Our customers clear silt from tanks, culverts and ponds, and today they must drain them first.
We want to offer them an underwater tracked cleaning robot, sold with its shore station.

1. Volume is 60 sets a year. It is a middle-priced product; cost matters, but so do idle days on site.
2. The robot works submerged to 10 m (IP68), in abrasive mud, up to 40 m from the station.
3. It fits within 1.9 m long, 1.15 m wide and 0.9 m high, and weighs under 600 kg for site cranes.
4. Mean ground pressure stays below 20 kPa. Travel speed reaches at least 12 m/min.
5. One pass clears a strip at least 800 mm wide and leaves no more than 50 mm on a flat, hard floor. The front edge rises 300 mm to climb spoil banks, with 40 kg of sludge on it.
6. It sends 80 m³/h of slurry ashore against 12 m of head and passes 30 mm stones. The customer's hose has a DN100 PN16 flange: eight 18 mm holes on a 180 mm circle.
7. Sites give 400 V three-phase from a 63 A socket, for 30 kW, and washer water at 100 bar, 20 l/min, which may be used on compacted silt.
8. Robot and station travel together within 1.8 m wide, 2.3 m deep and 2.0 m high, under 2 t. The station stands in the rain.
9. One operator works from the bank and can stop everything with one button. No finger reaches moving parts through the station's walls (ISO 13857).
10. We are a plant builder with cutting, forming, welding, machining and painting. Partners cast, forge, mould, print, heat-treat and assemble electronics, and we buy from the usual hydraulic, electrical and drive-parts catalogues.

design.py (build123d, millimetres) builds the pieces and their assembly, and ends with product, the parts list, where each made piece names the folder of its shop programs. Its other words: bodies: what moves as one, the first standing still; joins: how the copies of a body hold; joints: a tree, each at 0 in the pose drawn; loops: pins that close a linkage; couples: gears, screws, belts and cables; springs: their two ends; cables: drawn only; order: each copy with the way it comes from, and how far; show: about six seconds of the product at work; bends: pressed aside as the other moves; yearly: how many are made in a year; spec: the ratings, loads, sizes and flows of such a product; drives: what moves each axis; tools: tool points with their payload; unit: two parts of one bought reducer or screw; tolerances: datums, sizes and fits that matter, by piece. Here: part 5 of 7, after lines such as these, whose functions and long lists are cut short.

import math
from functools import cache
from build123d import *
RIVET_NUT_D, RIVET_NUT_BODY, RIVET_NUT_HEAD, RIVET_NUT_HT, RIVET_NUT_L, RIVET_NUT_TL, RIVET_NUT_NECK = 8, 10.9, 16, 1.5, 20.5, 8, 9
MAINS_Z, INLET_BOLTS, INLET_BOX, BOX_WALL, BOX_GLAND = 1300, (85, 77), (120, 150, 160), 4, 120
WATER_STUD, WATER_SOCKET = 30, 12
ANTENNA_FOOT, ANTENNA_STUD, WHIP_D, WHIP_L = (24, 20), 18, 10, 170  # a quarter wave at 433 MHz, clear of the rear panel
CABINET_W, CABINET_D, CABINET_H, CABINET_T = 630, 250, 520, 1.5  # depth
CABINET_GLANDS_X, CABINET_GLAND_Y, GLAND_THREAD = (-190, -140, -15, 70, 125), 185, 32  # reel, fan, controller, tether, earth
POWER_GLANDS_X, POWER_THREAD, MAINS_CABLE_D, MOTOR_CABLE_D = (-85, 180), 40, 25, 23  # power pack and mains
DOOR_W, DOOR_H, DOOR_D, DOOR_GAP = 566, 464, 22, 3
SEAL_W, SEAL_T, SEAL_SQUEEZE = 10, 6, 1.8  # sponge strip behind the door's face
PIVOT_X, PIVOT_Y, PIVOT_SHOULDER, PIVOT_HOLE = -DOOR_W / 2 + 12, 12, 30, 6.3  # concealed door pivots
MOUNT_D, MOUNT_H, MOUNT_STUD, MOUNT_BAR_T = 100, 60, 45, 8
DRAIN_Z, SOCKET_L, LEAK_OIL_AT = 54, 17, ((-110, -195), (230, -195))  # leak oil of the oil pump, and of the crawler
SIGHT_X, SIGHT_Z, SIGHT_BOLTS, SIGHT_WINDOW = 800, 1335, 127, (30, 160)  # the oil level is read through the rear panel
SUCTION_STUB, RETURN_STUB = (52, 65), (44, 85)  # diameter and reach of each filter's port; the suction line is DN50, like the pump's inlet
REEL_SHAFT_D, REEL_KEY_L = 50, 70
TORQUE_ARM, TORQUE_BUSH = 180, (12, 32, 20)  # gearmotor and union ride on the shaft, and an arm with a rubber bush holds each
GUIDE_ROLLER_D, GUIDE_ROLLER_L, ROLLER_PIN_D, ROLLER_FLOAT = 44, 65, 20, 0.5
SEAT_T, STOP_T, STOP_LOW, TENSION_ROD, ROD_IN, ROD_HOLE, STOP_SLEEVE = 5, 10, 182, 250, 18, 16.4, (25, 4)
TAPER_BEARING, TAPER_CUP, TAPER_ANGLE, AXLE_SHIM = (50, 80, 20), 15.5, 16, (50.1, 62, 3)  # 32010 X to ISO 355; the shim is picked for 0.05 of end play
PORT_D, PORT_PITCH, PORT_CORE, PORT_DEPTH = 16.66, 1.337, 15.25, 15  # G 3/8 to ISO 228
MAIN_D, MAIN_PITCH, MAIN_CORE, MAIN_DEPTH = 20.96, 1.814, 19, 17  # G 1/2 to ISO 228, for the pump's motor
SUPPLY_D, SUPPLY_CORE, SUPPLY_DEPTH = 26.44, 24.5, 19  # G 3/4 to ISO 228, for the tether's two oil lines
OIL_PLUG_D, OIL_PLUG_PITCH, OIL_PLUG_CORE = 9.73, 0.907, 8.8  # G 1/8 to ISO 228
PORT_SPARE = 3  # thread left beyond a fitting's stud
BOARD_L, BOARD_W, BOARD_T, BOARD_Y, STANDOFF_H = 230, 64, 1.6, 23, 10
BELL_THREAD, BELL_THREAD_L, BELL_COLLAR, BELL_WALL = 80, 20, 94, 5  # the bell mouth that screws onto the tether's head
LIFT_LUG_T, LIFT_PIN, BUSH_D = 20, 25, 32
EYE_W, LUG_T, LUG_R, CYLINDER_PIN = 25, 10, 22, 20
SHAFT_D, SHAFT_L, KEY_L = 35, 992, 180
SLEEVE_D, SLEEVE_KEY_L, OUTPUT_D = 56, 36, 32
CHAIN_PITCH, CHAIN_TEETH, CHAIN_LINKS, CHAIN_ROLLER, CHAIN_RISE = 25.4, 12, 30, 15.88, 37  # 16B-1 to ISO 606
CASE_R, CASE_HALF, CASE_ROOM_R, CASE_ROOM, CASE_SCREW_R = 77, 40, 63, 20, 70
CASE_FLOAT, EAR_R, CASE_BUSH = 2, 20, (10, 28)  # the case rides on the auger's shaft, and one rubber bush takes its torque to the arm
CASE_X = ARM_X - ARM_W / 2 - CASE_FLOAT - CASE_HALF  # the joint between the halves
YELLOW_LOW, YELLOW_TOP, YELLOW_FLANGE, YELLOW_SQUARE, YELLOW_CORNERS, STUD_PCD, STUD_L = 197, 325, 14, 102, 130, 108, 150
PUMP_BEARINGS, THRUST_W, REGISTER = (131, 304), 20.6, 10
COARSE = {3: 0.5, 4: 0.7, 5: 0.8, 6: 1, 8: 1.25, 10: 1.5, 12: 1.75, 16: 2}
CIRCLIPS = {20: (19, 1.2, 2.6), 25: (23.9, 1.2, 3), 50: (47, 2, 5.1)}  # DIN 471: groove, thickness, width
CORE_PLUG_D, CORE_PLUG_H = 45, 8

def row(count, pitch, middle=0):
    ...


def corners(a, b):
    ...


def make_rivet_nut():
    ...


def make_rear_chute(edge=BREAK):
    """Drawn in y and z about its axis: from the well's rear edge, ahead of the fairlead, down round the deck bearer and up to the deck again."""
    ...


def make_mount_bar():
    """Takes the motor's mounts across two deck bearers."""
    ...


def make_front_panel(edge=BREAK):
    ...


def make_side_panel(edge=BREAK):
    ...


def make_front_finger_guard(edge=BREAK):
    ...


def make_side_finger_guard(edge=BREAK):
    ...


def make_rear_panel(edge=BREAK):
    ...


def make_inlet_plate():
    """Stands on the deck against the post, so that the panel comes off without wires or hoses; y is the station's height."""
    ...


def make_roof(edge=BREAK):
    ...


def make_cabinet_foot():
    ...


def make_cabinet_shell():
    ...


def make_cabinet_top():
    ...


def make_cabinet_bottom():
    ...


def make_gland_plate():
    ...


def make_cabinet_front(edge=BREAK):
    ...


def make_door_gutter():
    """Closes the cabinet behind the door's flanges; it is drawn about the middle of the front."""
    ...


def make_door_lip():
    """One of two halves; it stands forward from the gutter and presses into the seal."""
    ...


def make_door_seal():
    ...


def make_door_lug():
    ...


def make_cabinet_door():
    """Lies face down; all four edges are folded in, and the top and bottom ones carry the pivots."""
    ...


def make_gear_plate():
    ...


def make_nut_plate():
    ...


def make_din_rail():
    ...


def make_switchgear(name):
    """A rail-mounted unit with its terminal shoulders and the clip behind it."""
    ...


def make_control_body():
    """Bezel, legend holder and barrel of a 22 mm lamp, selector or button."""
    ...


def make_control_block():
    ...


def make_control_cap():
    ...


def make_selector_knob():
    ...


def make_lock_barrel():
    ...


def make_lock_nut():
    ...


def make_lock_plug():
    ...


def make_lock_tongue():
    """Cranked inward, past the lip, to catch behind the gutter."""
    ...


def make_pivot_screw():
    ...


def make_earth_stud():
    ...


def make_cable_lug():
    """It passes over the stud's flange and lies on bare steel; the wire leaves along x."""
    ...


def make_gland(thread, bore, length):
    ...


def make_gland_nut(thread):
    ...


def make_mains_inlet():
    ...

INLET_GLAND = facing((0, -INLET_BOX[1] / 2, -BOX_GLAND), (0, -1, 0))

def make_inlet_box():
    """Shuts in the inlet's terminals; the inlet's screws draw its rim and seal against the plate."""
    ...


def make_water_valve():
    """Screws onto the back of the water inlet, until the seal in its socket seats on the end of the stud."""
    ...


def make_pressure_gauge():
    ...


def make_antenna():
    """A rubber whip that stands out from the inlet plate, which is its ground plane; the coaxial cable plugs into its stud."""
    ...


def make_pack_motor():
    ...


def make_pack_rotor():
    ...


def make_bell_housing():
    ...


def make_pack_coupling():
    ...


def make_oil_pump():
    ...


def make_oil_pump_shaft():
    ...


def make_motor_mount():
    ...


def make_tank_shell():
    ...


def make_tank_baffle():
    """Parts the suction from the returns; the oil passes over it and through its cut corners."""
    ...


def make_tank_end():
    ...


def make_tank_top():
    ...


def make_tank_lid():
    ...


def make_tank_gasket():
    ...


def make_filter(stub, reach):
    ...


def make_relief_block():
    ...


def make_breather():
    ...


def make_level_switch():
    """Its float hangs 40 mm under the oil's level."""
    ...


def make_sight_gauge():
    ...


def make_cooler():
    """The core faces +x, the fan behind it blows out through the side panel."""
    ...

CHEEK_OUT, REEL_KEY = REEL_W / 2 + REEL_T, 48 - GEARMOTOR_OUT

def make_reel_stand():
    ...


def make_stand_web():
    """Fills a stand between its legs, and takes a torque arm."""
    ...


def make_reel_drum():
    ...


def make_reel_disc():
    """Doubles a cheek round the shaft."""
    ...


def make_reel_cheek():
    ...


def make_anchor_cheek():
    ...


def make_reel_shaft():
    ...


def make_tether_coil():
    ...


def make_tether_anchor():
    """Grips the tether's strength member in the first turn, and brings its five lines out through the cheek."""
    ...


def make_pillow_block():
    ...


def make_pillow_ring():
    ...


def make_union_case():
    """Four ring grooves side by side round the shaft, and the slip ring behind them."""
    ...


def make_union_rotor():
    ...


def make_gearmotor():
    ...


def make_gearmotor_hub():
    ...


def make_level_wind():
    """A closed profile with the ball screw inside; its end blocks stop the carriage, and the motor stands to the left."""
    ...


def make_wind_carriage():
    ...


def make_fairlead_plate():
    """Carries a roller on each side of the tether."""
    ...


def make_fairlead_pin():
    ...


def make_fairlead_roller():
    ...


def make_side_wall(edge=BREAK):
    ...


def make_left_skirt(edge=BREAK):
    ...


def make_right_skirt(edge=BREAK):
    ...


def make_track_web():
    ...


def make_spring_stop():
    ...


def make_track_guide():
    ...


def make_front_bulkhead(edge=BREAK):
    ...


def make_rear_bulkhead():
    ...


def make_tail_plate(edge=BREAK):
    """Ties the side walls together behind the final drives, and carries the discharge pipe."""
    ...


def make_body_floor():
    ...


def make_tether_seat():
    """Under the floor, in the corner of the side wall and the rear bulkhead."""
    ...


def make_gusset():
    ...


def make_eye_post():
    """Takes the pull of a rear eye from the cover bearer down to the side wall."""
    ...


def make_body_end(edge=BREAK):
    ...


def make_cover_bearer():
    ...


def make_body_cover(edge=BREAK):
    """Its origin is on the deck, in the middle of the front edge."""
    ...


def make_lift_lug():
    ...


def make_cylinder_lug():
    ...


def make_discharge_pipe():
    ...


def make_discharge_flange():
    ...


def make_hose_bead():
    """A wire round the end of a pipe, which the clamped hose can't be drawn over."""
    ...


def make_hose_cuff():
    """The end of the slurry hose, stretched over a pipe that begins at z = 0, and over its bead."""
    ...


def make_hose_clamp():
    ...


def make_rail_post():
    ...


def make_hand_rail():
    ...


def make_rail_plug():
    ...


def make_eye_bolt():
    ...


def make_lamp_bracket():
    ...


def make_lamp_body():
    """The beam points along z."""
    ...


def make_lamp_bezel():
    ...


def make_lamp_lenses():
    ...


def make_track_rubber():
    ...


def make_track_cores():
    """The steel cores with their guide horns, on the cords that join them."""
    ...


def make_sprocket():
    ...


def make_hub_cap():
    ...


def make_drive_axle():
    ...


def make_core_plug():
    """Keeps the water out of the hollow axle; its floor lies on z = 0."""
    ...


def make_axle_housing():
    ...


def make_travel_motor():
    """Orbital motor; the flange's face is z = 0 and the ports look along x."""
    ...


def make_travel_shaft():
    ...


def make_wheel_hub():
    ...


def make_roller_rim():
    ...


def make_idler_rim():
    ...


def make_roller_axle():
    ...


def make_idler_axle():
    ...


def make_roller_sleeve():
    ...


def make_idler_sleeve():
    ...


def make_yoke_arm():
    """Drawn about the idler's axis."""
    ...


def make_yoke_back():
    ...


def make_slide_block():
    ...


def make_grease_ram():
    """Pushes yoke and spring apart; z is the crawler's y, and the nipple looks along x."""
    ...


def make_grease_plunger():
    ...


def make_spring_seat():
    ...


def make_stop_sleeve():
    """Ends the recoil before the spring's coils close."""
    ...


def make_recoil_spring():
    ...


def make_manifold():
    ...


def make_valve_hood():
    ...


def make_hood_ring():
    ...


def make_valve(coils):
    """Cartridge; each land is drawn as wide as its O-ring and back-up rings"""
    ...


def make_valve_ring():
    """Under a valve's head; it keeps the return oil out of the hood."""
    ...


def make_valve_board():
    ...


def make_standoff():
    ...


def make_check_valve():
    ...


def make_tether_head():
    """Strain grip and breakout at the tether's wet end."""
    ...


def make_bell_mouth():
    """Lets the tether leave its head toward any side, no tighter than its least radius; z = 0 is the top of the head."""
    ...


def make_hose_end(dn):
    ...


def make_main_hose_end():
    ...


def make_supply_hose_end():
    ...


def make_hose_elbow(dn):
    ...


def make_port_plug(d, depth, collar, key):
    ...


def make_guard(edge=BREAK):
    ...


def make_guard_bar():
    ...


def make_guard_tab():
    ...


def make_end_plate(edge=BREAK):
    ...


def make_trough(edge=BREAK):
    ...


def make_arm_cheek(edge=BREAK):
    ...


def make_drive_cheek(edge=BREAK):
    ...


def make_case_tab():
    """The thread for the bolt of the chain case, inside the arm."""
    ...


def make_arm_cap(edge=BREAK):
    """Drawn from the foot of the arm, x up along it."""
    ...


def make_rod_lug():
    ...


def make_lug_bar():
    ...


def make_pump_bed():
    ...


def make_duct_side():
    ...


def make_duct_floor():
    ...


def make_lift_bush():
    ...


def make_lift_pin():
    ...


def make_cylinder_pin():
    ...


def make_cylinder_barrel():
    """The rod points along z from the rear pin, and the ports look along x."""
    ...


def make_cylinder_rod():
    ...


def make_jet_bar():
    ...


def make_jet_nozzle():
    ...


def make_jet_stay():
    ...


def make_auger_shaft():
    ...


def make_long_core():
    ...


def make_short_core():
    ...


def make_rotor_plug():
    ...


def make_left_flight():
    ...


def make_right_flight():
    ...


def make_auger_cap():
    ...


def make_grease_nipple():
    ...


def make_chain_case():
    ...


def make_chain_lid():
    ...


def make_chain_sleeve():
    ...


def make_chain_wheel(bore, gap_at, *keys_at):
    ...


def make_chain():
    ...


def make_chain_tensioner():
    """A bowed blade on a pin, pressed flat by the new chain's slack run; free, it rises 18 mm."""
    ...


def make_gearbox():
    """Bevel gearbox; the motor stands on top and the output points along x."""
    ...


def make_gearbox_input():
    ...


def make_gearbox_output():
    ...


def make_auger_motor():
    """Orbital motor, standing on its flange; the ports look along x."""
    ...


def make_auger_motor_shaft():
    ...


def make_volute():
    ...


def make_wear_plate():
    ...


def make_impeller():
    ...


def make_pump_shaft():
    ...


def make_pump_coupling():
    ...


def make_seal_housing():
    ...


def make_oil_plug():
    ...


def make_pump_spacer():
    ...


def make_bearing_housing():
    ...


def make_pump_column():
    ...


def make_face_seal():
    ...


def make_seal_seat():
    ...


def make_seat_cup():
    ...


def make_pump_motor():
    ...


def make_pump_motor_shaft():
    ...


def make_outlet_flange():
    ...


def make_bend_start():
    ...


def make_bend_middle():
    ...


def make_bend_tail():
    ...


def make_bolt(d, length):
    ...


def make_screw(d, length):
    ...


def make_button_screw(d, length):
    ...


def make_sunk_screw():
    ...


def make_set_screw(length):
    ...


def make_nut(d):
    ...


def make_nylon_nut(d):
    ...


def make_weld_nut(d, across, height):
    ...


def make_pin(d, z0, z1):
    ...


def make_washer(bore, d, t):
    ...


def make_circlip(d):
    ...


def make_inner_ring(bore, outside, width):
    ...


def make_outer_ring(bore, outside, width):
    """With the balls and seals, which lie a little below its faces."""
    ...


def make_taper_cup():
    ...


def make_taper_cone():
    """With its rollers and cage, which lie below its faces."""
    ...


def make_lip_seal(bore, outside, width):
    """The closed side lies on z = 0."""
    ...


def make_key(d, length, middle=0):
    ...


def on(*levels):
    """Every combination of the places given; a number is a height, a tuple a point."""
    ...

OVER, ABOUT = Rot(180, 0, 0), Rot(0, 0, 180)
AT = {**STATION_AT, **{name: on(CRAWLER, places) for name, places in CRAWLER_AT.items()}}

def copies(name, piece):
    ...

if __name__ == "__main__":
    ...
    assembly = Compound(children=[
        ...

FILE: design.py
        *copies("Rear chute", make_rear_chute()),  # Rear chute
        *copies("Mount bar", make_mount_bar()),  # Mount bar
        *copies("Front panel", make_front_panel()),  # Front panel
        *copies("Rear panel", make_rear_panel()),  # Rear panel
        *copies("Side panel", make_side_panel()),  # Side panel
        *copies("Front finger guard", make_front_finger_guard()),  # Front finger guard
        *copies("Side finger guard", make_side_finger_guard()),  # Side finger guard
        *copies("Roof", make_roof()),  # Roof
        *copies("Rivet nut", make_rivet_nut()),  # Rivet nut
        *copies("Panel bolt", make_bolt(8, 25)),  # Panel bolt
        *copies("Inlet plate", make_inlet_plate()),  # Inlet plate
        *copies("Mains inlet", make_mains_inlet()),  # Mains inlet
        *copies("Inlet box", make_inlet_box()),  # Inlet box
        *copies("Inlet gland", make_gland(POWER_THREAD, MAINS_CABLE_D + 0.5, 10)),  # Inlet gland
        *copies("Inlet screw", make_screw(6, 25)),  # Inlet screw
        *copies("Water inlet", make_gland(GLAND_THREAD, 16, WATER_STUD)),  # Water inlet
        *copies("Water nut", make_gland_nut(GLAND_THREAD)),  # Water nut
        *copies("Water valve", make_water_valve()),  # Water valve
        *copies("Antenna", make_antenna()),  # Antenna
        *copies("Antenna nut", make_nut(12)),  # Antenna nut
        *copies("Pressure gauge", make_pressure_gauge()),  # Pressure gauge
        *copies("Sight gauge", make_sight_gauge()),  # Sight gauge
        *copies("Gauge nut", make_nut(12)),  # Gauge nut
        *copies("Cabinet foot", make_cabinet_foot()),  # Cabinet foot
        *copies("Cabinet shell", make_cabinet_shell()),  # Cabinet shell
        *copies("Cabinet bottom", make_cabinet_bottom()),  # Cabinet bottom
        *copies("Cabinet top", make_cabinet_top()),  # Cabinet top
        *copies("Cabinet front", make_cabinet_front()),  # Cabinet front
        *copies("Door gutter", make_door_gutter()),  # Door gutter
        *copies("Door lip", make_door_lip()),  # Door lip
        *copies("Door seal", make_door_seal()),  # Door seal
        *copies("Gland plate", make_gland_plate()),  # Gland plate
        *copies("Gland plate screw", make_screw(4, 6)),  # Gland plate screw
        *copies("Cabinet bolt", make_bolt(8, 16)),  # Cabinet bolt
        *copies("Cabinet nut", make_nut(8)),  # Cabinet nut
        *copies("Door lug", make_door_lug()),  # Door lug
        *copies("Cabinet door", make_cabinet_door()),  # Cabinet door
        *copies("Pivot washer", make_washer(6.2, 12, DOOR_GAP - 0.1)),  # Pivot washer
        *copies("Pivot screw", make_pivot_screw()),  # Pivot screw
        *copies("Earth stud", make_earth_stud()),  # Earth stud
        *copies("Cable lug", make_cable_lug()),  # Cable lug
        *copies("Earth washer", make_washer(8.2, 16, 1.4)),  # Earth washer
        *copies("Earth nut", make_nylon_nut(8)),  # Earth nut
        *copies("Gear plate", make_gear_plate()),  # Gear plate
        *copies("Nut plate", make_nut_plate()),  # Nut plate
        *copies("DIN rail", make_din_rail()),  # DIN rail
        *copies("Rail screw", make_screw(5, 8)),  # Rail screw
        *copies("Main breaker", make_switchgear("Main breaker")),  # Main breaker
        *copies("Contactor", make_switchgear("Contactor")),  # Contactor
        *copies("Overload relay", make_switchgear("Overload relay")),  # Overload relay
        *copies("Motor starter", make_switchgear("Motor starter")),  # Motor starter
        *copies("Reel inverter", make_switchgear("Reel inverter")),  # Reel inverter
        *copies("Earth terminal", make_switchgear("Earth terminal")),  # Earth terminal
        *copies("Control breaker", make_switchgear("Control breaker")),  # Control breaker
        *copies("Power supply", make_switchgear("Power supply")),  # Power supply
        *copies("Phase monitor", make_switchgear("Phase monitor")),  # Phase monitor
        *copies("Safety relay", make_switchgear("Safety relay")),  # Safety relay
        *copies("Controller", make_switchgear("Controller")),  # Controller
        *copies("Radio receiver", make_switchgear("Radio receiver")),  # Radio receiver
        *copies("Control body", make_control_body()),  # Control body
        *copies("Control block", make_control_block()),  # Control block
        *copies("Red lamp", make_control_cap()),  # Red lamp
        *copies("Green lamp", make_control_cap()),  # Green lamp
        *copies("Selector knob", make_selector_knob()),  # Selector knob
        *copies("Green button", make_control_cap()),  # Green button
        *copies("Red button", make_control_cap()),  # Red button
        *copies("Lock barrel", make_lock_barrel()),  # Lock barrel
        *copies("Lock nut", make_lock_nut()),  # Lock nut

        *copies("Lock plug", make_lock_plug()),  # Lock plug
        *copies("Lock tongue", make_lock_tongue()),  # Lock tongue
        *copies("Lock screw", make_screw(5, 8)),  # Lock screw
        *copies("Cabinet gland", make_gland(GLAND_THREAD, 20.5, 10)),  # Cabinet gland
        *copies("Gland nut", make_gland_nut(GLAND_THREAD)),  # Gland nut
        *copies("Power gland", make_gland(POWER_THREAD, MAINS_CABLE_D + 0.5, 10)),  # Power gland
        *copies("Power gland nut", make_gland_nut(POWER_THREAD)),  # Power gland nut
        *copies("Motor mount", make_motor_mount()),  # Motor mount
        *copies("Mount nut", make_nylon_nut(16)),  # Mount nut
        *copies("Foot nut", make_nylon_nut(16)),  # Foot nut
        *copies("Pack motor", make_pack_motor()),  # Pack motor
        *copies("Pack rotor", make_pack_rotor()),  # Pack rotor
        *copies("Pack coupling", make_pack_coupling()),  # Pack coupling
        *copies("Bell housing", make_bell_housing()),  # Bell housing
        *copies("Bell bolt", make_bolt(16, 55)),  # Bell bolt
        *copies("Bell nut", make_nut(16)),  # Bell nut
        *copies("Oil pump", make_oil_pump()),  # Oil pump
        *copies("Oil pump shaft", make_oil_pump_shaft()),  # Oil pump shaft
        *copies("Oil pump bolt", make_bolt(12, 30)),  # Oil pump bolt
        *copies("Tank shell", make_tank_shell()),  # Tank shell
        *copies("Tank baffle", make_tank_baffle()),  # Tank baffle
        *copies("Tank end", make_tank_end()),  # Tank end
        *copies("Tank top", make_tank_top()),  # Tank top
        *copies("Tank gasket", make_tank_gasket()),  # Tank gasket
        *copies("Tank lid", make_tank_lid()),  # Tank lid
        *copies("Lid bolt", make_bolt(8, 16)),  # Lid bolt
        *copies("Drain socket", make_washer(MAIN_D, 27, SOCKET_L)),  # Drain socket
        *copies("Drain plug", make_port_plug(MAIN_D, MAIN_DEPTH, 26, 10)),  # Drain plug
        *copies("Leak oil hose end", make_hose_end(10)),  # Leak oil hose end
        *copies("Drain hose end", make_hose_end(12)),  # Drain hose end
        *copies("Suction filter", make_filter(*SUCTION_STUB)),  # Suction filter
        *copies("Return filter", make_filter(*RETURN_STUB)),  # Return filter
        *copies("Relief block", make_relief_block()),  # Relief block
        *copies("Filter bolt", make_bolt(8, 20)),  # Filter bolt
        *copies("Breather", make_breather()),  # Breather
        *copies("Level switch", make_level_switch()),  # Level switch
        *copies("Cooler", make_cooler()),  # Cooler
        *copies("Deck bolt", make_bolt(10, 20)),  # Deck bolt
        *copies("Deck nut", make_nut(10)),  # Deck nut
        *copies("Reel stand", make_reel_stand()),  # Reel stand
        *copies("Stand web", make_stand_web()),  # Stand web
        *copies("Reel drum", make_reel_drum()),  # Reel drum
        *copies("Tether coil", make_tether_coil()),  # Tether coil
        *copies("Tether anchor", make_tether_anchor()),  # Tether anchor
        *copies("Anchor screw", make_button_screw(8, 12)),  # Anchor screw
        *copies("Reel shaft", make_reel_shaft()),  # Reel shaft
        *copies("Reel key", make_key(REEL_SHAFT_D, REEL_KEY_L, REEL_KEY)),  # Reel key
        *copies("Gearmotor", make_gearmotor()),  # Gearmotor
        *copies("Gearmotor hub", make_gearmotor_hub()),  # Gearmotor hub
        *copies("Union case", make_union_case()),  # Union case
        *copies("Union rotor", make_union_rotor()),  # Union rotor
        *copies("Reel disc", make_reel_disc()),  # Reel disc
        *copies("Reel cheek", make_reel_cheek()),  # Reel cheek
        *copies("Anchor cheek", make_anchor_cheek()),  # Anchor cheek
        *copies("Pillow block", make_pillow_block()),  # Pillow block
        *copies("Pillow ring", make_pillow_ring()),  # Pillow ring
        *copies("Stub screw", make_set_screw(8)),  # Stub screw
        *copies("Pillow bolt", make_bolt(16, 45)),  # Pillow bolt
        *copies("Pillow nut", make_weld_nut(16, 24, 13)),  # Pillow nut
        *copies("Torque bush", make_washer(*TORQUE_BUSH)),  # Torque bush
        *copies("Torque bolt", make_bolt(12, 40)),  # Torque bolt
        *copies("Torque nut", make_weld_nut(12, 19, 10)),  # Torque nut
        *copies("Level wind", make_level_wind()),  # Level wind
        *copies("Wind carriage", make_wind_carriage()),  # Wind carriage
        *copies("Wind bolt", make_bolt(8, 16)),  # Wind bolt
        *copies("Fairlead plate", make_fairlead_plate()),  # Fairlead plate
        *copies("Fairlead screw", make_button_screw(8, 20)),  # Fairlead screw
        *copies("Fairlead pin", make_fairlead_pin()),  # Fairlead pin
        *copies("Fairlead roller", make_fairlead_roller()),  # Fairlead roller
        *copies("Fairlead circlip", make_circlip(ROLLER_PIN_D)),  # Fairlead circlip
        *copies("Side wall", make_side_wall()),  # Side wall
        *copies("Left skirt", make_left_skirt()),  # Left skirt
        *copies("Right skirt", make_right_skirt()),  # Right skirt
        *copies("Track web", make_track_web()),  # Track web
        *copies("Spring stop", make_spring_stop()),  # Spring stop
        *copies("Track guide", make_track_guide()),  # Track guide
        *copies("Guide screw", make_button_screw(6, 16)),  # Guide screw
        *copies("Front bulkhead", make_front_bulkhead()),  # Front bulkhead
        *copies("Rear bulkhead", make_rear_bulkhead()),  # Rear bulkhead
        *copies("Body end", make_body_end()),  # Body end
        *copies("Tail plate", make_tail_plate()),  # Tail plate
        *copies("Body floor", make_body_floor()),  # Body floor
        *copies("Tether seat", make_tether_seat()),  # Tether seat
        *copies("Gusset", make_gusset()),  # Gusset
        *copies("Cover bearer", make_cover_bearer()),  # Cover bearer
        *copies("Eye post", make_eye_post()),  # Eye post
        *copies("Body cover", make_body_cover()),  # Body cover
        *copies("Lift lug", make_lift_lug()),  # Lift lug
        *copies("Lift bush", make_lift_bush()),  # Lift bush
        *copies("Cylinder lug", make_cylinder_lug()),  # Cylinder lug
        *copies("Discharge pipe", make_discharge_pipe()),  # Discharge pipe
        *copies("Discharge flange", make_discharge_flange()),  # Discharge flange
        *copies("Hose bead", make_hose_bead()),  # Hose bead
        *copies("Hose cuff", make_hose_cuff()),  # Hose cuff
        *copies("Hose clamp", make_hose_clamp()),  # Hose clamp
        *copies("Rail post", make_rail_post()),  # Rail post
        *copies("Post bolt", make_bolt(10, 20)),  # Post bolt
        *copies("Hand rail", make_hand_rail()),  # Hand rail
        *copies("Rail plug", make_rail_plug()),  # Rail plug
        *copies("Eye bolt", make_eye_bolt()),  # Eye bolt
        *copies("Lamp bracket", make_lamp_bracket()),  # Lamp bracket
        *copies("Lamp bolt", make_bolt(8, 16)),  # Lamp bolt
        *copies("Lamp nut", make_nut(8)),  # Lamp nut
        *copies("Lamp body", make_lamp_body()),  # Lamp body
        *copies("Lamp bezel", make_lamp_bezel()),  # Lamp bezel
        *copies("Lamp lenses", make_lamp_lenses()),  # Lamp lenses
        *copies("Lamp screw", make_screw(6, 12)),  # Lamp screw
        *copies("Track rubber", make_track_rubber()),  # Track rubber
        *copies("Track cores", make_track_cores()),  # Track cores
        *copies("Axle housing", make_axle_housing()),  # Axle housing
        *copies("Drive axle", make_drive_axle()),  # Drive axle
        *copies("Axle bearing", make_taper_cup()),  # Axle bearing
        *copies("Axle bearing ring", make_taper_cone()),  # Axle bearing ring
        *copies("Axle seal", make_lip_seal(60, 80, 12)),  # Axle seal
        *copies("Axle shim", make_washer(*AXLE_SHIM)),  # Axle shim
        *copies("Axle circlip", make_circlip(50)),  # Axle circlip
        *copies("Core plug", make_core_plug()),  # Core plug
        *copies("Sprocket", make_sprocket()),  # Sprocket
        *copies("Hub cap", make_hub_cap()),  # Hub cap
        *copies("Sprocket bolt", make_bolt(10, 35)),  # Sprocket bolt
        *copies("Travel motor", make_travel_motor()),  # Travel motor
        *copies("Travel shaft", make_travel_shaft()),  # Travel shaft
        *copies("Travel motor bolt", make_bolt(12, 45)),  # Travel motor bolt
        *copies("Wheel hub", make_wheel_hub()),  # Wheel hub
        *copies("Roller rim", make_roller_rim()),  # Roller rim
        *copies("Idler rim", make_idler_rim()),  # Idler rim
        *copies("Wheel bearing", make_outer_ring(20, 47, 14)),  # Wheel bearing
        *copies("Wheel bearing ring", make_inner_ring(20, 47, 14)),  # Wheel bearing ring
        *copies("Wheel seal", make_lip_seal(25, 47, 12)),  # Wheel seal
        *copies("Roller axle", make_roller_axle()),  # Roller axle
        *copies("Roller sleeve", make_roller_sleeve()),  # Roller sleeve
        *copies("Idler axle", make_idler_axle()),  # Idler axle
        *copies("Idler sleeve", make_idler_sleeve()),  # Idler sleeve
        *copies("Roller bolt", make_bolt(10, 25)),  # Roller bolt
        *copies("Skirt screw", make_sunk_screw()),  # Skirt screw
        *copies("Yoke back", make_yoke_back()),  # Yoke back
        *copies("Yoke arm", make_yoke_arm()),  # Yoke arm
        *copies("Slide block", make_slide_block()),  # Slide block
        *copies("Idler bolt", make_bolt(10, 35)),  # Idler bolt
        *copies("Tension rod", make_pin(16, -TENSION_ROD, 0)),  # Tension rod
        *copies("Yoke nut", make_nut(16)),  # Yoke nut
        *copies("Grease ram", make_grease_ram()),  # Grease ram
        *copies("Grease plunger", make_grease_plunger()),  # Grease plunger
        *copies("Track nipple", make_grease_nipple()),  # Track nipple
        *copies("Spring seat", make_spring_seat()),  # Spring seat
        *copies("Stop sleeve", make_stop_sleeve()),  # Stop sleeve
        *copies("Recoil spring", make_recoil_spring()),  # Recoil spring
        *copies("Stop nut", make_nylon_nut(16)),  # Stop nut
        *copies("Manifold", make_manifold()),  # Manifold
        *copies("Valve hood", make_valve_hood()),  # Valve hood
        *copies("Manifold bolt", make_bolt(8, 20)),  # Manifold bolt
        *copies("Valve", make_valve(2)),  # Valve
        *copies("Lift valve", make_valve(2)),  # Lift valve
        *copies("Pump valve", make_valve(1)),  # Pump valve
        *copies("Valve ring", make_valve_ring()),  # Valve ring
        *copies("Standoff", make_standoff()),  # Standoff
        *copies("Valve board", make_valve_board()),  # Valve board
        *copies("Board screw", make_screw(3, 6)),  # Board screw
        *copies("Hood ring", make_hood_ring()),  # Hood ring
        *copies("Hood screw", make_screw(6, 20)),  # Hood screw
        *copies("Hood gland", make_gland(20, 13.5, 6)),  # Hood gland
        *copies("Port plug", make_port_plug(SUPPLY_D, SUPPLY_DEPTH, 32, 12)),  # Port plug
        *copies("Check valve", make_check_valve()),  # Check valve
        *copies("Tether head", make_tether_head()),  # Tether head
        *copies("Tether bolt", make_bolt(8, 25)),  # Tether bolt
        *copies("Bell mouth", make_bell_mouth()),  # Bell mouth
        *copies("Floor bolt", make_bolt(8, 20)),  # Floor bolt
        *copies("Floor nut", make_nut(8)),  # Floor nut
        *copies("Valve hose end", make_hose_end(10)),  # Valve hose end
        *copies("Lift hose end", make_hose_end(6)),  # Lift hose end
        *copies("Main hose end", make_main_hose_end()),  # Main hose end
        *copies("Supply hose end", make_supply_hose_end()),  # Supply hose end
        *copies("Travel hose end", make_hose_end(10)),  # Travel hose end
        *copies("Cylinder hose end", make_hose_end(6)),  # Cylinder hose end
        *copies("Pump hose end", make_main_hose_end()),  # Pump hose end
        *copies("Cylinder elbow", make_hose_elbow(6)),  # Cylinder elbow
        *copies("Jet elbow", make_hose_elbow(10)),  # Jet elbow
        *copies("Auger elbow", make_hose_elbow(10)),  # Auger elbow
        *copies("Drain elbow", make_hose_elbow(12)),  # Drain elbow
        *copies("Lift pin", make_lift_pin()),  # Lift pin
        *copies("Lift circlip", make_circlip(LIFT_PIN)),  # Lift circlip
        *copies("Cylinder barrel", make_cylinder_barrel()),  # Cylinder barrel
        *copies("Cylinder rod", make_cylinder_rod()),  # Cylinder rod
        *copies("Cylinder pin", make_cylinder_pin()),  # Cylinder pin
        *copies("Cylinder circlip", make_circlip(CYLINDER_PIN)),  # Cylinder circlip
        *copies("Trough", make_trough()),  # Trough
        *copies("End plate", make_end_plate()),  # End plate
        *copies("Guard", make_guard()),  # Guard
        *copies("Guard bar", make_guard_bar()),  # Guard bar
        *copies("Guard tab", make_guard_tab()),  # Guard tab
        *copies("Guard screw", make_button_screw(8, 12)),  # Guard screw
        *copies("Arm cheek", make_arm_cheek()),  # Arm cheek
        *copies("Drive cheek", make_drive_cheek()),  # Drive cheek
        *copies("Arm cap", make_arm_cap()),  # Arm cap
        *copies("Rod lug", make_rod_lug()),  # Rod lug
        *copies("Lug bar", make_lug_bar()),  # Lug bar
        *copies("Case tab", make_case_tab()),  # Case tab
        *copies("Pump bed", make_pump_bed()),  # Pump bed
        *copies("Duct side", make_duct_side()),  # Duct side
        *copies("Duct floor", make_duct_floor()),  # Duct floor
        *copies("Jet stay", make_jet_stay()),  # Jet stay
        *copies("Stay screw", make_screw(6, 12)),  # Stay screw
        *copies("Jet bar", make_jet_bar()),  # Jet bar
        *copies("Jet nozzle", make_jet_nozzle()),  # Jet nozzle
        *copies("Auger shaft", make_auger_shaft()),  # Auger shaft
        *copies("Auger key", make_key(SHAFT_D, KEY_L, CASE_X)),  # Auger key
        *copies("Long core", make_long_core()),  # Long core
        *copies("Short core", make_short_core()),  # Short core
        *copies("Rotor plug", make_rotor_plug()),  # Rotor plug
        *copies("Set screw", make_set_screw(20)),  # Set screw
        *copies("Left flight", make_left_flight()),  # Left flight
        *copies("Right flight", make_right_flight()),  # Right flight
        *copies("Auger cap", make_auger_cap()),  # Auger cap
        *copies("Auger bearing", make_outer_ring(35, 72, 17)),  # Auger bearing
        *copies("Auger bearing ring", make_inner_ring(35, 72, 17)),  # Auger bearing ring
        *copies("Auger seal", make_lip_seal(35, 72, 12)),  # Auger seal
        *copies("Cap screw", make_screw(6, 20)),  # Cap screw
        *copies("Grease nipple", make_grease_nipple()),  # Grease nipple
        *copies("Chain case", make_chain_case()),  # Chain case
        *copies("Chain lid", make_chain_lid()),  # Chain lid
        *copies("Chain sleeve", make_chain_sleeve()),  # Chain sleeve
        *copies("Auger chain wheel", make_chain_wheel(SLEEVE_D, 90, 90, -90)),  # Auger chain wheel
        *copies("Chain", make_chain()),  # Chain
        *copies("Sleeve key", make_key(SLEEVE_D, SLEEVE_KEY_L)),  # Sleeve key
        *copies("Filler plug", make_port_plug(PORT_D, PORT_DEPTH, 22, 8)),  # Filler plug
        *copies("Case bearing", make_outer_ring(50, 65, 7)),  # Case bearing
        *copies("Case bearing ring", make_inner_ring(50, 65, 7)),  # Case bearing ring
        *copies("Case seal", make_lip_seal(50, 65, 12)),  # Case seal
        *copies("Case dowel", make_pin(6, 0, 30)),  # Case dowel
        *copies("Case screw", make_screw(6, 40)),  # Case screw
        *copies("Case bush", make_washer(*CASE_BUSH, CASE_HALF + CASE_FLOAT)),  # Case bush
        *copies("Case bolt", make_bolt(10, 60)),  # Case bolt
        *copies("Chain tensioner", make_chain_tensioner()),  # Chain tensioner
        *copies("Tensioner pin", make_pin(6, 0, 55)),  # Tensioner pin
        *copies("Gearbox chain wheel", make_chain_wheel(OUTPUT_D, 90, 0)),  # Gearbox chain wheel
        *copies("Gearbox output", make_gearbox_output()),  # Gearbox output
        *copies("Gearbox", make_gearbox()),  # Gearbox
        *copies("Gearbox input", make_gearbox_input()),  # Gearbox input
        *copies("Gearbox screw", make_screw(8, 25)),  # Gearbox screw
        *copies("Auger motor", make_auger_motor()),  # Auger motor
        *copies("Auger motor shaft", make_auger_motor_shaft()),  # Auger motor shaft
        *copies("Auger motor bolt", make_bolt(12, 25)),  # Auger motor bolt
        *copies("Wear plate", make_wear_plate()),  # Wear plate
        *copies("Volute bolt", make_bolt(10, 30)),  # Volute bolt
        *copies("Volute", make_volute()),  # Volute
        *copies("Impeller", make_impeller()),  # Impeller
        *copies("Pump shaft", make_pump_shaft()),  # Pump shaft
        *copies("Seal housing", make_seal_housing()),  # Seal housing
        *copies("Pump spacer", make_pump_spacer()),  # Pump spacer
        *copies("Bearing housing", make_bearing_housing()),  # Bearing housing
        *copies("Pump column", make_pump_column()),  # Pump column
        *copies("Face seal", make_face_seal()),  # Face seal
        *copies("Seal seat", make_seal_seat()),  # Seal seat
        *copies("Seat cup", make_seat_cup()),  # Seat cup
        *copies("Pump lip seal", make_lip_seal(25, 47, 7)),  # Pump lip seal
        *copies("Oil plug", make_oil_plug()),  # Oil plug
        *copies("Pump key", make_key(22, 28)),  # Pump key
        *copies("Impeller washer", make_washer(8.4, 32, 3)),  # Impeller washer
        *copies("Impeller bolt", make_bolt(8, 20)),  # Impeller bolt
        *copies("Thrust bearing", make_outer_ring(25, 52, THRUST_W)),  # Thrust bearing
        *copies("Thrust bearing ring", make_inner_ring(25, 52, THRUST_W)),  # Thrust bearing ring
        *copies("Pump bearing", make_outer_ring(25, 52, 15)),  # Pump bearing
        *copies("Pump bearing ring", make_inner_ring(25, 52, 15)),  # Pump bearing ring
        *copies("Pump circlip", make_circlip(25)),  # Pump circlip
        *copies("Pump stud", make_pin(8, -STUD_L, 0)),  # Pump stud
        *copies("Stud nut", make_nut(8)),  # Stud nut
        *copies("Column screw", make_screw(6, 20)),  # Column screw
        *copies("Pump coupling", make_pump_coupling()),  # Pump coupling
        *copies("Pump motor", make_pump_motor()),  # Pump motor
        *copies("Pump motor shaft", make_pump_motor_shaft()),  # Pump motor shaft
        *copies("Pump motor bolt", make_bolt(8, 20)),  # Pump motor bolt
        *copies("Outlet flange", make_outlet_flange()),  # Outlet flange
        *copies("Outlet bolt", make_bolt(8, 20)),  # Outlet bolt
        *copies("Bend start", make_bend_start()),  # Bend start
        *copies("Bend middle", make_bend_middle()),  # Bend middle
        *copies("Bend tail", make_bend_tail()),  # Bend tail
    ])


# ================================================================ the product
def every(*names):
    return [f"{name}-{k + 1}" for name in names for k in range(len(AT[name]))]


def share(k, count, *names):
    """The k-th of so many equal shares of each piece's copies."""
    return [copy for name in names for n in [len(AT[name]) // count] for copy in every(name)[k * n:k * n + n]]


def place_of(copy):
    name, number = copy.rsplit("-", 1)
    return AT[name][int(number) - 1]


def point(place, x=0, y=0, z=0):
    return [round(v, 3) for v in (place * Pos(x, y, z)).position]


def direction(place, x=0, y=0, z=1):
    return [round(v, 6) + 0.0 for v in ((place * Pos(x, y, z)).position - place.position).normalized()]


def made(material, finish, *names):
    return {name: {"folder": name.lower().replace(" ", "_"), "material": material, "finish": finish} for name in names}


def bought(what, *names, **more):
    return {name: {"bought": what, **more} for name in names}


def wet(what, *names, **more):
    """The crawler's fasteners are stainless, and set with thread lock."""
    return bought(f"{what} A4 thread lock", *names, **{**A4, **more})


def unit(what, finish, grams, material="steel"):
    """A bought unit: the grams of each of its parts."""
    return {name: {"bought": what, "finish": finish, "material": material, "grams": g} for name, g in grams.items()}


def threads(d, depth, places, male=False, pitch=None):
    return [{"male": male, "d": d, "pitch": pitch or COARSE[d], "from": point(place), "to": point(place, z=-depth)} for place in on(places)]


def ports(places):
    return threads(PORT_D, PORT_DEPTH, places, pitch=PORT_PITCH)


def main_ports(places):
    return threads(MAIN_D, MAIN_DEPTH, places, pitch=MAIN_PITCH)


def joined(how, name, *others):
    """Each copy with its share of the other piece's copies."""
    pairs = []
    for other in others:
        a, b = every(name), every(other)
        pairs += [[a[k * len(a) // n], b[k * len(b) // n], how] for n in [max(len(a), len(b))] for k in range(n)]
    return pairs


def welded(a, *others):
    return [[a, b, "weld"] for b in others]


def host(nut):
    """The post or rail in whose wall a rivet nut sits."""
    def off_axis(tube):
        at = (place_of(tube).inverse() * place_of(nut)).position
        return math.hypot(at.Y, at.X if "post" in tube else at.Z)

    return min(every("Left post", "Right post", "Cross rail", "Side rail"), key=off_axis)


def put(what, way, travel, frame=None):
    """One step; the way it comes from is given in that frame."""
    return [{"put": what if isinstance(what, list) else every(what), "from": direction(frame or Location(), *way), "travel": travel}]


def fit(what, travel, way=(0, 0, 1)):
    """Each copy comes along its own axis: a step for each direction."""
    steps = {}
    for copy in what if isinstance(what, list) else every(what):
        steps.setdefault(tuple(direction(place_of(copy), *way)), []).append(copy)
    return [{"put": names, "from": list(along), "travel": travel} for along, names in steps.items()]


def each(what, travel, way=(0, 0, 1)):
    return [step for copy in every(what) for step in fit([copy], travel, way)]


def led(what, frame, *moves):
    """Into a cramped place: the moves from that place outward, in the frame given."""
    return [{"put": what, "path": [[round(a - b, 3) for a, b in zip(point(frame, *move), point(frame))] for move in moves]}]


def sideways(what, lift, centre, reach):
    """Screws and nuts round a neck: each comes toward that centre, then down its own axis."""
    steps = []
    for copy in what if isinstance(what, list) else every(what):
        place = place_of(copy)
        toward = (place.inverse() * centre).position
        steps += led([copy], place, (0, 0, lift), tuple(Vector(-toward.X, -toward.Y).normalized() * reach))
    return steps


def first(*names):
    return [{"put": list(names)}]


def group(name, *steps):
    return [{"group": name, "steps": sum(steps, [])}]


def hinge(name, parent, place, **more):
    return {"name": name, "type": "hinge", "on": parent, "moves": name, "at": point(place), "axis": direction(place), **more}


STEEL, STAINLESS = "mild steel S235", "stainless steel 304"
GREEN, YELLOW, SLATE, BLACK = "#6cc014 paint", "#f5b800 paint", "#4a546e paint", "#1c1c1e paint"
LIGHT, DARK, ORANGE, BLUE = "#dcdde6 paint", "#3e3e42 paint", "#d8500f paint", "#2f86cf paint"
HANDS = ("left", "right")
X, Y, Z, BACK = (1, 0, 0), (0, 1, 0), (0, 0, 1), (0, 0, -1)
FRONT, LEFT = (0, -1, 0), (-1, 0, 0)
A4 = dict(finish="stainless steel", material="stainless steel 316")
G38 = dict(**A4, threads=threads(PORT_D, PORT_DEPTH - PORT_SPARE, 0, True, PORT_PITCH))
G12 = dict(**A4, threads=threads(MAIN_D, MAIN_DEPTH - PORT_SPARE, 0, True, MAIN_PITCH))
G34 = dict(**A4, threads=threads(SUPPLY_D, SUPPLY_DEPTH - PORT_SPARE, 0, True, MAIN_PITCH))

PIECES = {
    **made(STEEL, SLATE, "Left post", "Right post", "Cross rail", "Side rail", "Cross sill", "Side sill", "Deck bearer", "Front deck", "Rear deck", "Cabinet foot", "Reel stand",
           "Mount bar", "Tether chute", "Chute cheek", "Reel bearer", "Stand web", "Inlet plate"),
    **made(STEEL, "#76767a paint", "Floor plate"),
    **made(STEEL, YELLOW, "Front panel", "Rear panel", "Side panel", "Roof", "Bearing housing"),
    **made(STEEL, LIGHT, "Cabinet shell", "Cabinet bottom", "Cabinet top", "Cabinet front", "Door lug", "Cabinet door", "Gear plate", "Nut plate", "Gland plate", "Door gutter", "Door lip"),
    **made(STEEL, DARK, "Tank shell", "Tank end", "Tank top", "Tank lid", "Tank baffle", "Pump column"),
    **made("rubber NBR", "black rubber", "Tank gasket"),
    **made(STEEL, ORANGE, "Reel drum", "Reel disc", "Reel cheek", "Anchor cheek"),
    **made("structural steel S355", ORANGE, "Reel shaft"),
    **made("structural steel S355", SLATE, "Lifting eye"),
    **made(STEEL, GREEN, "Side wall", "Left skirt", "Right skirt", "Track web", "Spring stop", "Front bulkhead", "Rear bulkhead", "Body end", "Body floor", "Cover bearer", "Body cover",
           "Lift lug", "Cylinder lug", "Discharge pipe", "Discharge flange", "Yoke back", "Yoke arm", "Slide block", "Trough", "End plate", "Guard", "Guard bar", "Guard tab", "Arm cheek", "Drive cheek",
           "Arm cap", "Rod lug", "Pump bed", "Duct side", "Duct floor", "Long core", "Short core", "Rotor plug", "Left flight", "Right flight", "Auger cap",
           "Outlet flange", "Bend start", "Bend middle", "Bend tail", "Gusset", "Tether seat", "Case tab", "Tail plate", "Eye post", "Hose bead"),
    **made("structural steel S355", GREEN, "Lug bar"),
    **made("alloy steel 42CrMo4", BLACK, "Drive axle", "Idler axle"),  # from bar that is sold quenched and tempered; steel on steel at the bearings, and paint where the water reaches
    **made(STEEL, BLACK, "Lamp bracket", "Axle housing", "Hub cap", "Wheel hub", "Roller rim", "Idler rim", "Spring seat", "Stop sleeve"),
    **made("wear steel 450 HB", BLACK, "Sprocket"),
    **made("wear steel 450 HB", YELLOW, "Wear plate"),
    **made(STAINLESS, "stainless steel", "Rail post", "Hand rail", "Jet stay", "Jet bar", "Jet nozzle", "Roller axle", "Roller sleeve", "Idler sleeve",
           "Lift pin", "Cylinder pin", "Auger shaft", "Chain sleeve", "Pump coupling", "Seal housing", "Pump spacer"),
    **made("stainless steel 420", "stainless steel", "Pump shaft", "Impeller"),
    **made("phosphor bronze", "bronze", "Lift bush"),
    **made("acetal (POM)", "black plastic", "Track guide"),
    **made("spring steel", BLACK, "Recoil spring"),
    **made("aluminium 6061-T6", GREEN, "Chain case", "Chain lid"),
    **made("aluminium 6061-T6", "aluminium", "Manifold"),
    **made("aluminium A356", DARK, "Valve hood"),
    **made("alloy steel 42CrMo4", YELLOW, "Volute"),
    **made("FR4", "green", "Valve board"),
    **made("aluminium 5052-H32", BLACK, "Front finger guard", "Side finger guard"),
    **made(STAINLESS, "stainless steel", "Fairlead plate", "Fairlead pin"),
    **made("acetal (POM)", "black plastic", "Fairlead roller"),
    **made(STEEL, SLATE, "Rear chute"),
    **bought("ISO4017 M8x16 thread lock", "Cabinet bolt", "Wind bolt", "Lid bolt"),  # in the tank's top the thread lock also seals
    **bought("ISO4017 M8x20 thread lock", "Filter bolt"),
    **bought("ISO4017 M8x25 thread lock", "Panel bolt"),
    **bought("ISO4017 M10x20 thread lock", "Deck bolt"),
    **bought("ISO4017 M12x40 thread lock", "Torque bolt"),
    **bought("ISO4017 M12x30 thread lock", "Oil pump bolt"),
    **bought("ISO4017 M16x45 thread lock", "Pillow bolt"),
    **bought("ISO4017 M16x55 thread lock", "Bell bolt"),
    **bought("ISO4762 M4x6 thread lock", "Gland plate screw"),
    **bought("ISO4762 M5x8 thread lock", "Rail screw", "Lock screw"),
    **bought("ISO4762 M6x25 nylon patch", "Inlet screw"),
    **bought("ISO7380 M8x12 thread lock", "Anchor screw"),
    **bought("ISO4026 M8x8 thread lock", "Stub screw"),
    **bought("ISO4032 M8", "Cabinet nut"),
    **bought("ISO4032 M10", "Deck nut"),
    **bought("ISO4032 M12", "Antenna nut"),
    **bought("ISO4032 M12 stainless", "Gauge nut", **A4),
    **bought("ISO4032 M16", "Bell nut"),
    **bought("hexagon weld nut DIN 929 M12", "Torque nut", material=STEEL, finish=SLATE, threads=threads(12, 10, 10)),
    **bought("hexagon weld nut DIN 929 M16", "Pillow nut", material=STEEL, finish=SLATE, threads=threads(16, 13, 13)),
    **bought("rubber-metal bush 12 x 32 x 20", "Torque bush", material="steel", finish="black rubber", grams=60),  # rubber between two steel tubes
    **bought("ISO7040 M8 stainless", "Earth nut", **A4),
    **bought("ISO7040 M16", "Mount nut", "Foot nut"),
    **bought("blind rivet nut M8, flat head, sheet 3-5.5, steel", "Rivet nut", material="zinc steel", finish="zinc steel", threads=threads(RIVET_NUT_D, RIVET_NUT_TL, RIVET_NUT_HT - RIVET_NUT_L + RIVET_NUT_TL)),
    **bought("weld stud M8 x 20, ISO 13918 PT, steel 4.8, copper plated", "Earth stud", material=STEEL, finish="copper", threads=threads(8, 18, on(2, OVER), True)),
    **bought("serrated contact lock washer NF E 25-511 M8, 8.2 x 16 x 1.4, A4", "Earth washer", **A4),
    **bought("tubular cable lug with a 10.5 hole for the earth wire, tinned", "Cable lug", material="copper", finish="tin"),
    **wet("ISO4017 M8x16", "Lamp bolt"),
    **wet("ISO4017 M8x20", "Floor bolt", "Manifold bolt", "Impeller bolt", "Pump motor bolt", "Outlet bolt"),
    **wet("ISO4017 M8x25", "Tether bolt"),
    **wet("ISO4017 M10x20", "Post bolt"),
    **wet("ISO4017 M10x25", "Roller bolt"),
    **wet("ISO4017 M10x30", "Volute bolt"),
    **wet("ISO4017 M10x35", "Sprocket bolt", "Idler bolt", finish=BLACK),
    **wet("ISO4017 M10x60", "Case bolt"),
    **wet("ISO4017 M12x25", "Auger motor bolt"),
    **wet("ISO4017 M12x45", "Travel motor bolt"),
    **wet("ISO4762 M3x6", "Board screw"),
    **wet("ISO4762 M6x12", "Lamp screw", "Stay screw"),
    **wet("ISO7380 M6x16", "Guide screw"),
    **wet("ISO4762 M6x20", "Hood screw", "Column screw"),
    **wet("ISO4762 M6x20", "Cap screw", finish=GREEN),
    **wet("ISO4762 M6x40", "Case screw"),
    **wet("ISO4762 M8x25", "Gearbox screw"),
    **wet("ISO7380 M8x12", "Guard screw", finish=BLACK),
    **wet("ISO7380 M8x20", "Fairlead screw"),
    **wet("ISO10642 M10x25", "Skirt screw", finish=GREEN),
    **wet("ISO4026 M8x20", "Set screw"),
    **bought("ISO4032 M8 stainless", "Lamp nut", "Floor nut", "Stud nut", **A4),
    **bought("ISO4032 M16 stainless", "Yoke nut", **A4),
    **bought("ISO7040 M16 stainless", "Stop nut", **A4),
    **wet(f"ROD M16x{TENSION_ROD}", "Tension rod"),
    **wet(f"ROD M8x{STUD_L}", "Pump stud"),
    **bought("ISO2338 6x30", "Case dowel"),
    **bought("ISO2338 6x55", "Tensioner pin"),
    **bought("rubber-metal bush 10 x 28 x 42", "Case bush", material="steel", finish="black rubber", grams=90),  # rubber between two steel tubes
    **bought("tube plug 22 x 2", "Rail plug", material="LDPE", finish="grey plastic"),
    **bought("external whip antenna 433 MHz, IP67, bulkhead stud M12 with SMA connector", "Antenna", material="TPU", finish="black plastic", threads=threads(12, ANTENNA_STUD, 0, True)),
    **bought("pressure gauge 63 mm, 0 to 250 bar, glycerine filled, bulkhead stem M12", "Pressure gauge", material=STAINLESS, grams=220, threads=threads(12, 25, 0, True)),
    **bought("oil sight gauge with thermometer, 127 mm centres, hollow studs M12 with seals", "Sight gauge", material="aluminium", finish=BLACK, grams=240,
             threads=threads(12, 18, [(0, y) for y in row(2, SIGHT_BOLTS)], True)),
    **bought("oil level and temperature switch G 3/8, 24 V DC, opens at low level or 70 C", "Level switch", material="brass", grams=200, threads=threads(PORT_D, 10, 0, True, PORT_PITCH)),
    **bought("solenoid water valve 2/2, normally closed, 150 bar, coil 24 V DC 0.6 A, inlet socket with a face seal", "Water valve", material="brass", grams=1500,
             threads=threads(GLAND_THREAD, WATER_SOCKET, -14, pitch=1.5)),
    **bought("ball bearing 6204-2RS C3", "Wheel bearing", "Wheel bearing ring", material="steel"),
    **bought("ball bearing 6205-2RS C3", "Pump bearing", "Pump bearing ring", material="steel"),  # both of its rings are pressed, so it has C3 play
    **bought("taper roller bearing 32010 X, 50 x 80 x 20", "Axle bearing", "Axle bearing ring", material="steel"),  # the outer one takes 19 kN at a stall, of a static rating of 88
    **bought("shim and support washer DIN 988, 50 x 62 x 3 together", "Axle shim", material="spring steel"),
    **bought("ball bearing 6207, open", "Auger bearing", "Auger bearing ring", material="steel"),
    **bought("ball bearing 6810-2RS C3", "Case bearing", "Case bearing ring", material="steel"),
    **bought("double-row angular contact ball bearing 3205-2RS", "Thrust bearing", "Thrust bearing ring", material="steel"),
    **{name: {"bought": what, "material": "rubber NBR", "finish": "black rubber"} for name, what in (
        *[(name, f"cassette seal for mud {size}, NBR, with its own hard running sleeve, 2 bar")
          for name, size in (("Wheel seal", "25x47x12"), ("Axle seal", "60x80x12"), ("Auger seal", "35x72x12"), ("Case seal", "50x65x12"))],
        ("Pump lip seal", "shaft seal 25x47x7 NBR, pressure type, 5 bar"))},  # hubs, axle housings and caps are filled with grease
    **bought(f"core plug DIN 443 {CORE_PLUG_D}, stainless", "Core plug", material=STAINLESS),
    **{name: {"bought": f"shaft circlip DIN 471 {d} x {CIRCLIPS[d][1]}", "material": "stainless spring steel 301"}
       for name, d in (("Axle circlip", 50), ("Lift circlip", 25), ("Pump circlip", 25), ("Cylinder circlip", 20), ("Fairlead circlip", 20))},
    **{name: {"bought": f"parallel key DIN 6885 A {size}", "material": "steel"}
       for name, size in (("Reel key", "14x9x70"), ("Auger key", f"10x8x{KEY_L}"), ("Sleeve key", f"8x7x{SLEEVE_KEY_L}"), ("Pump key", "6x6x28"))},
    **bought("large washer 8.4 x 32 x 3, A4", "Impeller washer", material="stainless steel 316"),
    **bought("nylon washer 6.2 x 12 x 3", "Pivot washer", material="PA6", finish="white plastic"),
    **bought("shoulder screw 6 x 30, M5, ISO 7379, thread lock", "Pivot screw", material="steel", threads=threads(5, 9.5, -PIVOT_SHOULDER, True)),
    **bought(f"self-adhesive sealing strip {SEAL_W} x {SEAL_T}, EPDM sponge", "Door seal", material="foam", finish="black rubber"),
    **bought("eye bolt DIN 580 M12, A2", "Eye bolt", material=STAINLESS, finish="stainless steel", threads=threads(12, 20.5, 0, True)),
    **bought("grease nipple DIN 71412 A M6", "Grease nipple", "Track nipple", material="steel", finish="brass", threads=threads(6, 5.5, 0, True)),
    **bought("hexagon standoff M3 x 10, male-female", "Standoff", material=STAINLESS, threads=threads(3, 6, 0, True) + threads(3, 7, STANDOFF_H)),
    **bought("O-ring 240 x 3 NBR", "Hood ring", material="rubber NBR", finish="black rubber"),
    **bought("O-ring 23.6 x 2.9 NBR 90, ISO 6149 M27", "Valve ring", material="rubber NBR", finish="black rubber"),

    **bought("cable gland M20 x 1.5, IP68", "Hood gland", material="brass", finish="nickel", threads=threads(20, 6, 0, True, 1.5)),  # each has an insert for its cable
    **bought("cable gland M32 x 1.5, IP68", "Cabinet gland", material="PA6", finish="grey plastic", threads=threads(GLAND_THREAD, 10, 0, True, 1.5)),  # each has an insert for its cables
    **bought("cable gland M40 x 1.5, IP68, for cables of 19 to 28 mm", "Power gland", "Inlet gland", material="PA6", finish="grey plastic", threads=threads(POWER_THREAD, 10, 0, True, 1.5)),
    **bought("gland lock nut M40 x 1.5", "Power gland nut", material="PA6", finish="grey plastic", threads=threads(POWER_THREAD, 4, -CABINET_T, pitch=1.5)),
    **bought("bulkhead hose coupling M32 x 1.5, 200 bar", "Water inlet", material="brass", finish="nickel", threads=threads(GLAND_THREAD, WATER_STUD, 0, True, 1.5)),
    **bought("gland lock nut M32 x 1.5", "Gland nut", "Water nut", material="PA6", finish="grey plastic", threads=threads(GLAND_THREAD, 4, -CABINET_T, pitch=1.5)),
    **bought("hose fitting G 3/8, straight adapter and swivel nut, DN6", "Lift hose end", "Cylinder hose end", **G38),
    **bought("hose fitting G 3/8, straight adapter and swivel nut, DN10", "Valve hose end", "Travel hose end", "Leak oil hose end", **G38),
    **bought("hose fitting G 3/8, straight adapter and swivel nut, DN12", "Drain hose end", **G38),
    **bought("hose fitting G 1/2, straight adapter and swivel nut, DN16", "Main hose end", "Pump hose end", **G12),
    **bought("hose fitting G 3/4, straight adapter and swivel nut, DN19", "Supply hose end", **G34),
    **bought("hose fitting G 3/8, 90 degree swivel, DN6", "Cylinder elbow", **G38),
    **bought("hose fitting G 3/8, 90 degree swivel, DN10", "Jet elbow", "Auger elbow", **G38),
    **bought("hose fitting G 3/8, 90 degree swivel, DN12", "Drain elbow", **G38),
    **bought("screw plug DIN 908 G 3/8", "Filler plug", **G38),  # plugs and fittings have a sealing ring under the collar
    **bought("screw plug DIN 908 G 1/2", "Drain plug", **G12),
    **bought("screw plug DIN 908 G 3/4", "Port plug", **G34),
    **bought("screw plug DIN 906 R 1/8, with thread sealant", "Oil plug", **A4, threads=threads(OIL_PLUG_D, 8, 0, True, OIL_PLUG_PITCH)),
    **bought("weld-on half socket DIN 2986 G 1/2", "Drain socket", material=STEEL, finish=DARK, threads=threads(MAIN_D, SOCKET_L, SOCKET_L, pitch=MAIN_PITCH)),
    **bought("cuff of the slurry hose DN100", "Hose cuff", material="rubber NR", finish="black rubber"),
    **bought("bolt hose clamp 113-121 x 25, stainless", "Hose clamp", material=STAINLESS),
    **bought("top-hat rail EN 60715 35 x 7.5", "DIN rail", material="steel", finish="zinc steel"),
    **{name: {"bought": what, "material": "PA6", "finish": "#c8c8c4 plastic", "grams": grams} for name, what, grams in (
        ("Main breaker", "circuit breaker 4-pole 400 V 63 A with 30 mA residual-current trip, type B", 520), ("Contactor", "contactor 3-pole 400 V 40 A, coil 24 V DC", 900),
        ("Overload relay", "thermal overload relay 30-40 A", 380), ("Motor starter", "motor starter with breaker and overload trip 400 V 1 A, coil 24 V DC", 330),
        ("Reel inverter", "frequency inverter 400 V 0.75 kW with fuses, torque control, encoder input, brake output, braking resistor, RS-485 and safe torque off", 1100),
        ("Earth terminal", "earth terminal block, four ways, 16 mm2", 120), ("Control breaker", "miniature circuit breaker 2-pole 10 A, 400 V AC or 24 V DC", 240),
        ("Phase monitor", "monitoring relay 3 x 400 V for phase sequence and phase loss, with fuses and a changeover contact", 130),
        ("Power supply", "rail power supply 400 V to 24-28 V DC 20 A", 1500), ("Safety relay", "safety relay 24 V DC, two channels", 200),
        ("Controller", "programmable controller 24 V DC with RS-485, and outputs of 2 A on a supply of their own", 420), ("Radio receiver", "radio remote-control receiver 24 V DC, 433 MHz, sold with its joystick transmitter", 220))},
    **bought("22 mm panel control head: lamp, selector or push button", "Control body", material="PA6", finish="black plastic", threads=threads(22, 18, 0, True, 1)),
    **bought("22 mm panel control head: lamp, selector or push button", "Red lamp", "Red button", material="PC", finish="#c8201c plastic"),
    **bought("22 mm panel control head: lamp, selector or push button", "Green lamp", "Green button", material="PC", finish="#12855a plastic"),
    **bought("22 mm panel control head: lamp, selector or push button", "Selector knob", material="PA6", finish="black plastic"),
    **bought("contact and LED block 24 V with ring nut M22 x 1", "Control block", material="PA6", finish="black plastic", threads=threads(22, 16.5, -CABINET_T, pitch=1)),
    **bought("cam lock 19 mm", "Lock barrel", material="zinc", finish="chrome", threads=threads(19, 16, 0, True, 1)),
    **bought("cam lock 19 mm", "Lock plug", material="zinc", finish="chrome", threads=threads(5, 9, on(-18.1, OVER))),
    **bought("cranked tongue 36 mm for cam locks", "Lock tongue", material="steel", finish="zinc steel"),
    **bought("panel nut M19 x 1", "Lock nut", material="steel", threads=threads(19, 3, -CABINET_T, pitch=1)),
    **bought("panel inlet IEC 60309 400 V 63 A 3P+N+E", "Mains inlet", material="PA6", finish="red plastic"),
    **bought("back box for a 63 A panel inlet, IP67, with seal and threaded inserts", "Inlet box", material="PC", finish="grey plastic",
             threads=threads(6, 14, corners(*INLET_BOLTS)) + threads(POWER_THREAD, 10, INLET_GLAND, pitch=1.5)),
    **bought("rubber buffer mount 100 x 60 M16, two studs 45 mm", "Motor mount", material="steel", finish="black rubber", grams=1150,  # rubber between two steel ends
             threads=threads(16, MOUNT_STUD, [0, Pos(0, 0, MOUNT_H) * OVER], True)),
    **unit("induction motor IEC 200L B35 400 V 30 kW 1470 rpm", BLUE, {"Pack motor": 185000, "Pack rotor": 62000}, "cast iron"),
    **unit("bell housing 400 / SAE B", "aluminium", {"Bell housing": 8200}, "aluminium"),
    **unit("jaw coupling size 48, bores 55 and 25", "steel", {"Pack coupling": 6400}),
    **unit("pressure-compensated piston pump SAE B 72 cm3, set to 160 bar and 95 l/min", BLACK, {"Oil pump": 19000, "Oil pump shaft": 3000}, "cast iron"),
    **unit("tank-top suction filter 100 um 160 l/min, outlet DN50", "aluminium", {"Suction filter": 2600}, "aluminium"),
    **unit("tank-top return filter 10 um 160 l/min", "aluminium", {"Return filter": 2600}, "aluminium"),
    **unit("relief and unloading valve 180 bar 120 l/min, coil 24 V DC 1.3 A", "steel", {"Relief block": 6500}),
    **bought("filler breather G 3/8", "Breather", material="PA6", finish="black plastic", threads=threads(PORT_D, 10, 0, True, PORT_PITCH)),
    **unit("air-oil cooler 12 kW with fan 400 V 180 W", BLACK, {"Cooler": 19000}, "aluminium"),
    **unit("pillow block bearing UCP210", BLUE, {"Pillow block": 2000, "Pillow ring": 500}, "cast iron"),
    **unit("through-bore rotary union 50, two oil ways DN19, leak oil DN12 and water DN10, 200 bar, with slip ring 4 x 10 A and torque arm", "steel", {"Union case": 8000, "Union rotor": 14000}),
    **unit("helical-bevel gear motor, hollow shaft 50 with cap, 400 V 0.75 kW, 14 rpm, 400 N m, with spring brake, multi-turn absolute encoder, slip clutch 600 N m and torque arm", DARK,
           {"Gearmotor": 30000, "Gearmotor hub": 4500}, "aluminium"),
    **unit("sealed linear axis with ball screw, stroke 550, 2 kN, 20 mm/s, with servo gear motor 24 V DC 60 W, absolute encoder and RS-485 driver", "aluminium",
           {"Level wind": 7800, "Wind carriage": 1200}, "aluminium"),
    **bought("tether hose 60 mm x 50 m, wound: two oil lines DN19, a thin-walled leak oil line DN12, water DN10, control cable and an aramid strength member in one jacket", "Tether coil",
             material="rubber NBR", finish="black rubber", grams=138000),
    **unit("tether grip and breakout for a reel's cheek, 60 mm", DARK, {"Tether anchor": 3200}, "aluminium"),
    **bought("rubber track 180 x 72 x 40: a chain of steel cores in a rubber band", "Track rubber", material="rubber NR", finish="#2c2c2e rubber"),
    **bought("rubber track 180 x 72 x 40: a chain of steel cores in a rubber band", "Track cores", material="steel", finish="#2c2c2e rubber"),
    **unit("orbital hydraulic motor 315 cm3, SAE A four-bolt, shaft 32, high-pressure shaft seal", BLACK, {"Travel motor": 9500, "Travel shaft": 2200}, "cast iron"),
    **unit("orbital hydraulic motor 160 cm3, SAE A two-bolt, shaft 25, high-pressure shaft seal", BLUE, {"Auger motor": 6000, "Auger motor shaft": 1500}, "cast iron"),
    **unit("hydraulic gear motor 32 cm3, 210 bar, shaft 22, with case drain port, high-pressure shaft seal for 25 bar and overrun check", DARK, {"Pump motor": 3800, "Pump motor shaft": 1200}, "cast iron"),
    **unit("bevel gearbox size 120, 1:1, case-hardened gears, 280 N m, peak 420, 5 kN across its shaft, sealed", GREEN, {"Gearbox": 6700, "Gearbox input": 600, "Gearbox output": 1550}, "cast iron"),
    **unit("hydraulic cylinder 40/25 x 140, double-acting, 160 bar", GREEN, {"Cylinder barrel": 2200}),
    **unit("hydraulic cylinder 40/25 x 140, double-acting, 160 bar", "chrome", {"Cylinder rod": 1300}),
    **unit("proportional cartridge valve 4/3, closed centre, pressure-compensated, 20 l/min, two coils 24 V DC 1.2 A", BLACK, {"Valve": 950}),
    **unit("proportional cartridge valve 4/3, A and B open to tank at centre, 8 l/min, two coils 24 V DC 1.2 A", BLACK, {"Lift valve": 950}),
    **unit("proportional cartridge flow valve 2/2, normally closed, pressure-compensated, 75 l/min, one coil 24 V DC 1.2 A", BLACK, {"Pump valve": 700}),
    **unit("grease track tensioner 25 x 50, 400 bar", BLACK, {"Grease ram": 1300, "Grease plunger": 600}),
    **unit("double counterbalance valve with free-flow checks, set to 160 bar, pilot ratio 4.5:1, two outlets a line, with swivel hose ends DN6", "stainless steel", {"Check valve": 3200}, "stainless steel 316"),
    **unit("tether grip and breakout, 60 mm, IP68", DARK, {"Tether head": 3600}, "aluminium"),
    **bought("bell mouth for a 60 mm tether grip, bend radius 180, M80 x 2, thread lock", "Bell mouth", material="aluminium", finish=DARK, threads=threads(BELL_THREAD, BELL_THREAD_L, 0, pitch=2)),
    **bought(f"sprocket 16B-1, {CHAIN_TEETH} hardened teeth, bore 56 with two keyways", "Auger chain wheel", material="steel"),
    **bought(f"sprocket 16B-1, {CHAIN_TEETH} hardened teeth, bore 32", "Gearbox chain wheel", material="steel"),
    **bought(f"roller chain 16B-1, {CHAIN_LINKS} links", "Chain", material="steel"),
    **bought("blade spring chain tensioner for 16B, 130 long", "Chain tensioner", material="spring steel", flexible=True),
    **bought("mechanical face seal 25 mm, SiC on SiC", "Face seal", "Seat cup", material="rubber NBR", finish="black rubber"),
    **bought("mechanical face seal 25 mm, SiC on SiC", "Seal seat", material="ceramic", finish="grey plastic"),
    **bought("underwater LED lamp 24 V 20 W, IP68", "Lamp body", material="aluminium", finish=BLACK),
    **bought("underwater LED lamp 24 V 20 W, IP68", "Lamp bezel", material="stainless steel 316", finish="chrome"),
    **bought("underwater LED lamp 24 V 20 W, IP68", "Lamp lenses", material="PC", finish="white plastic")}
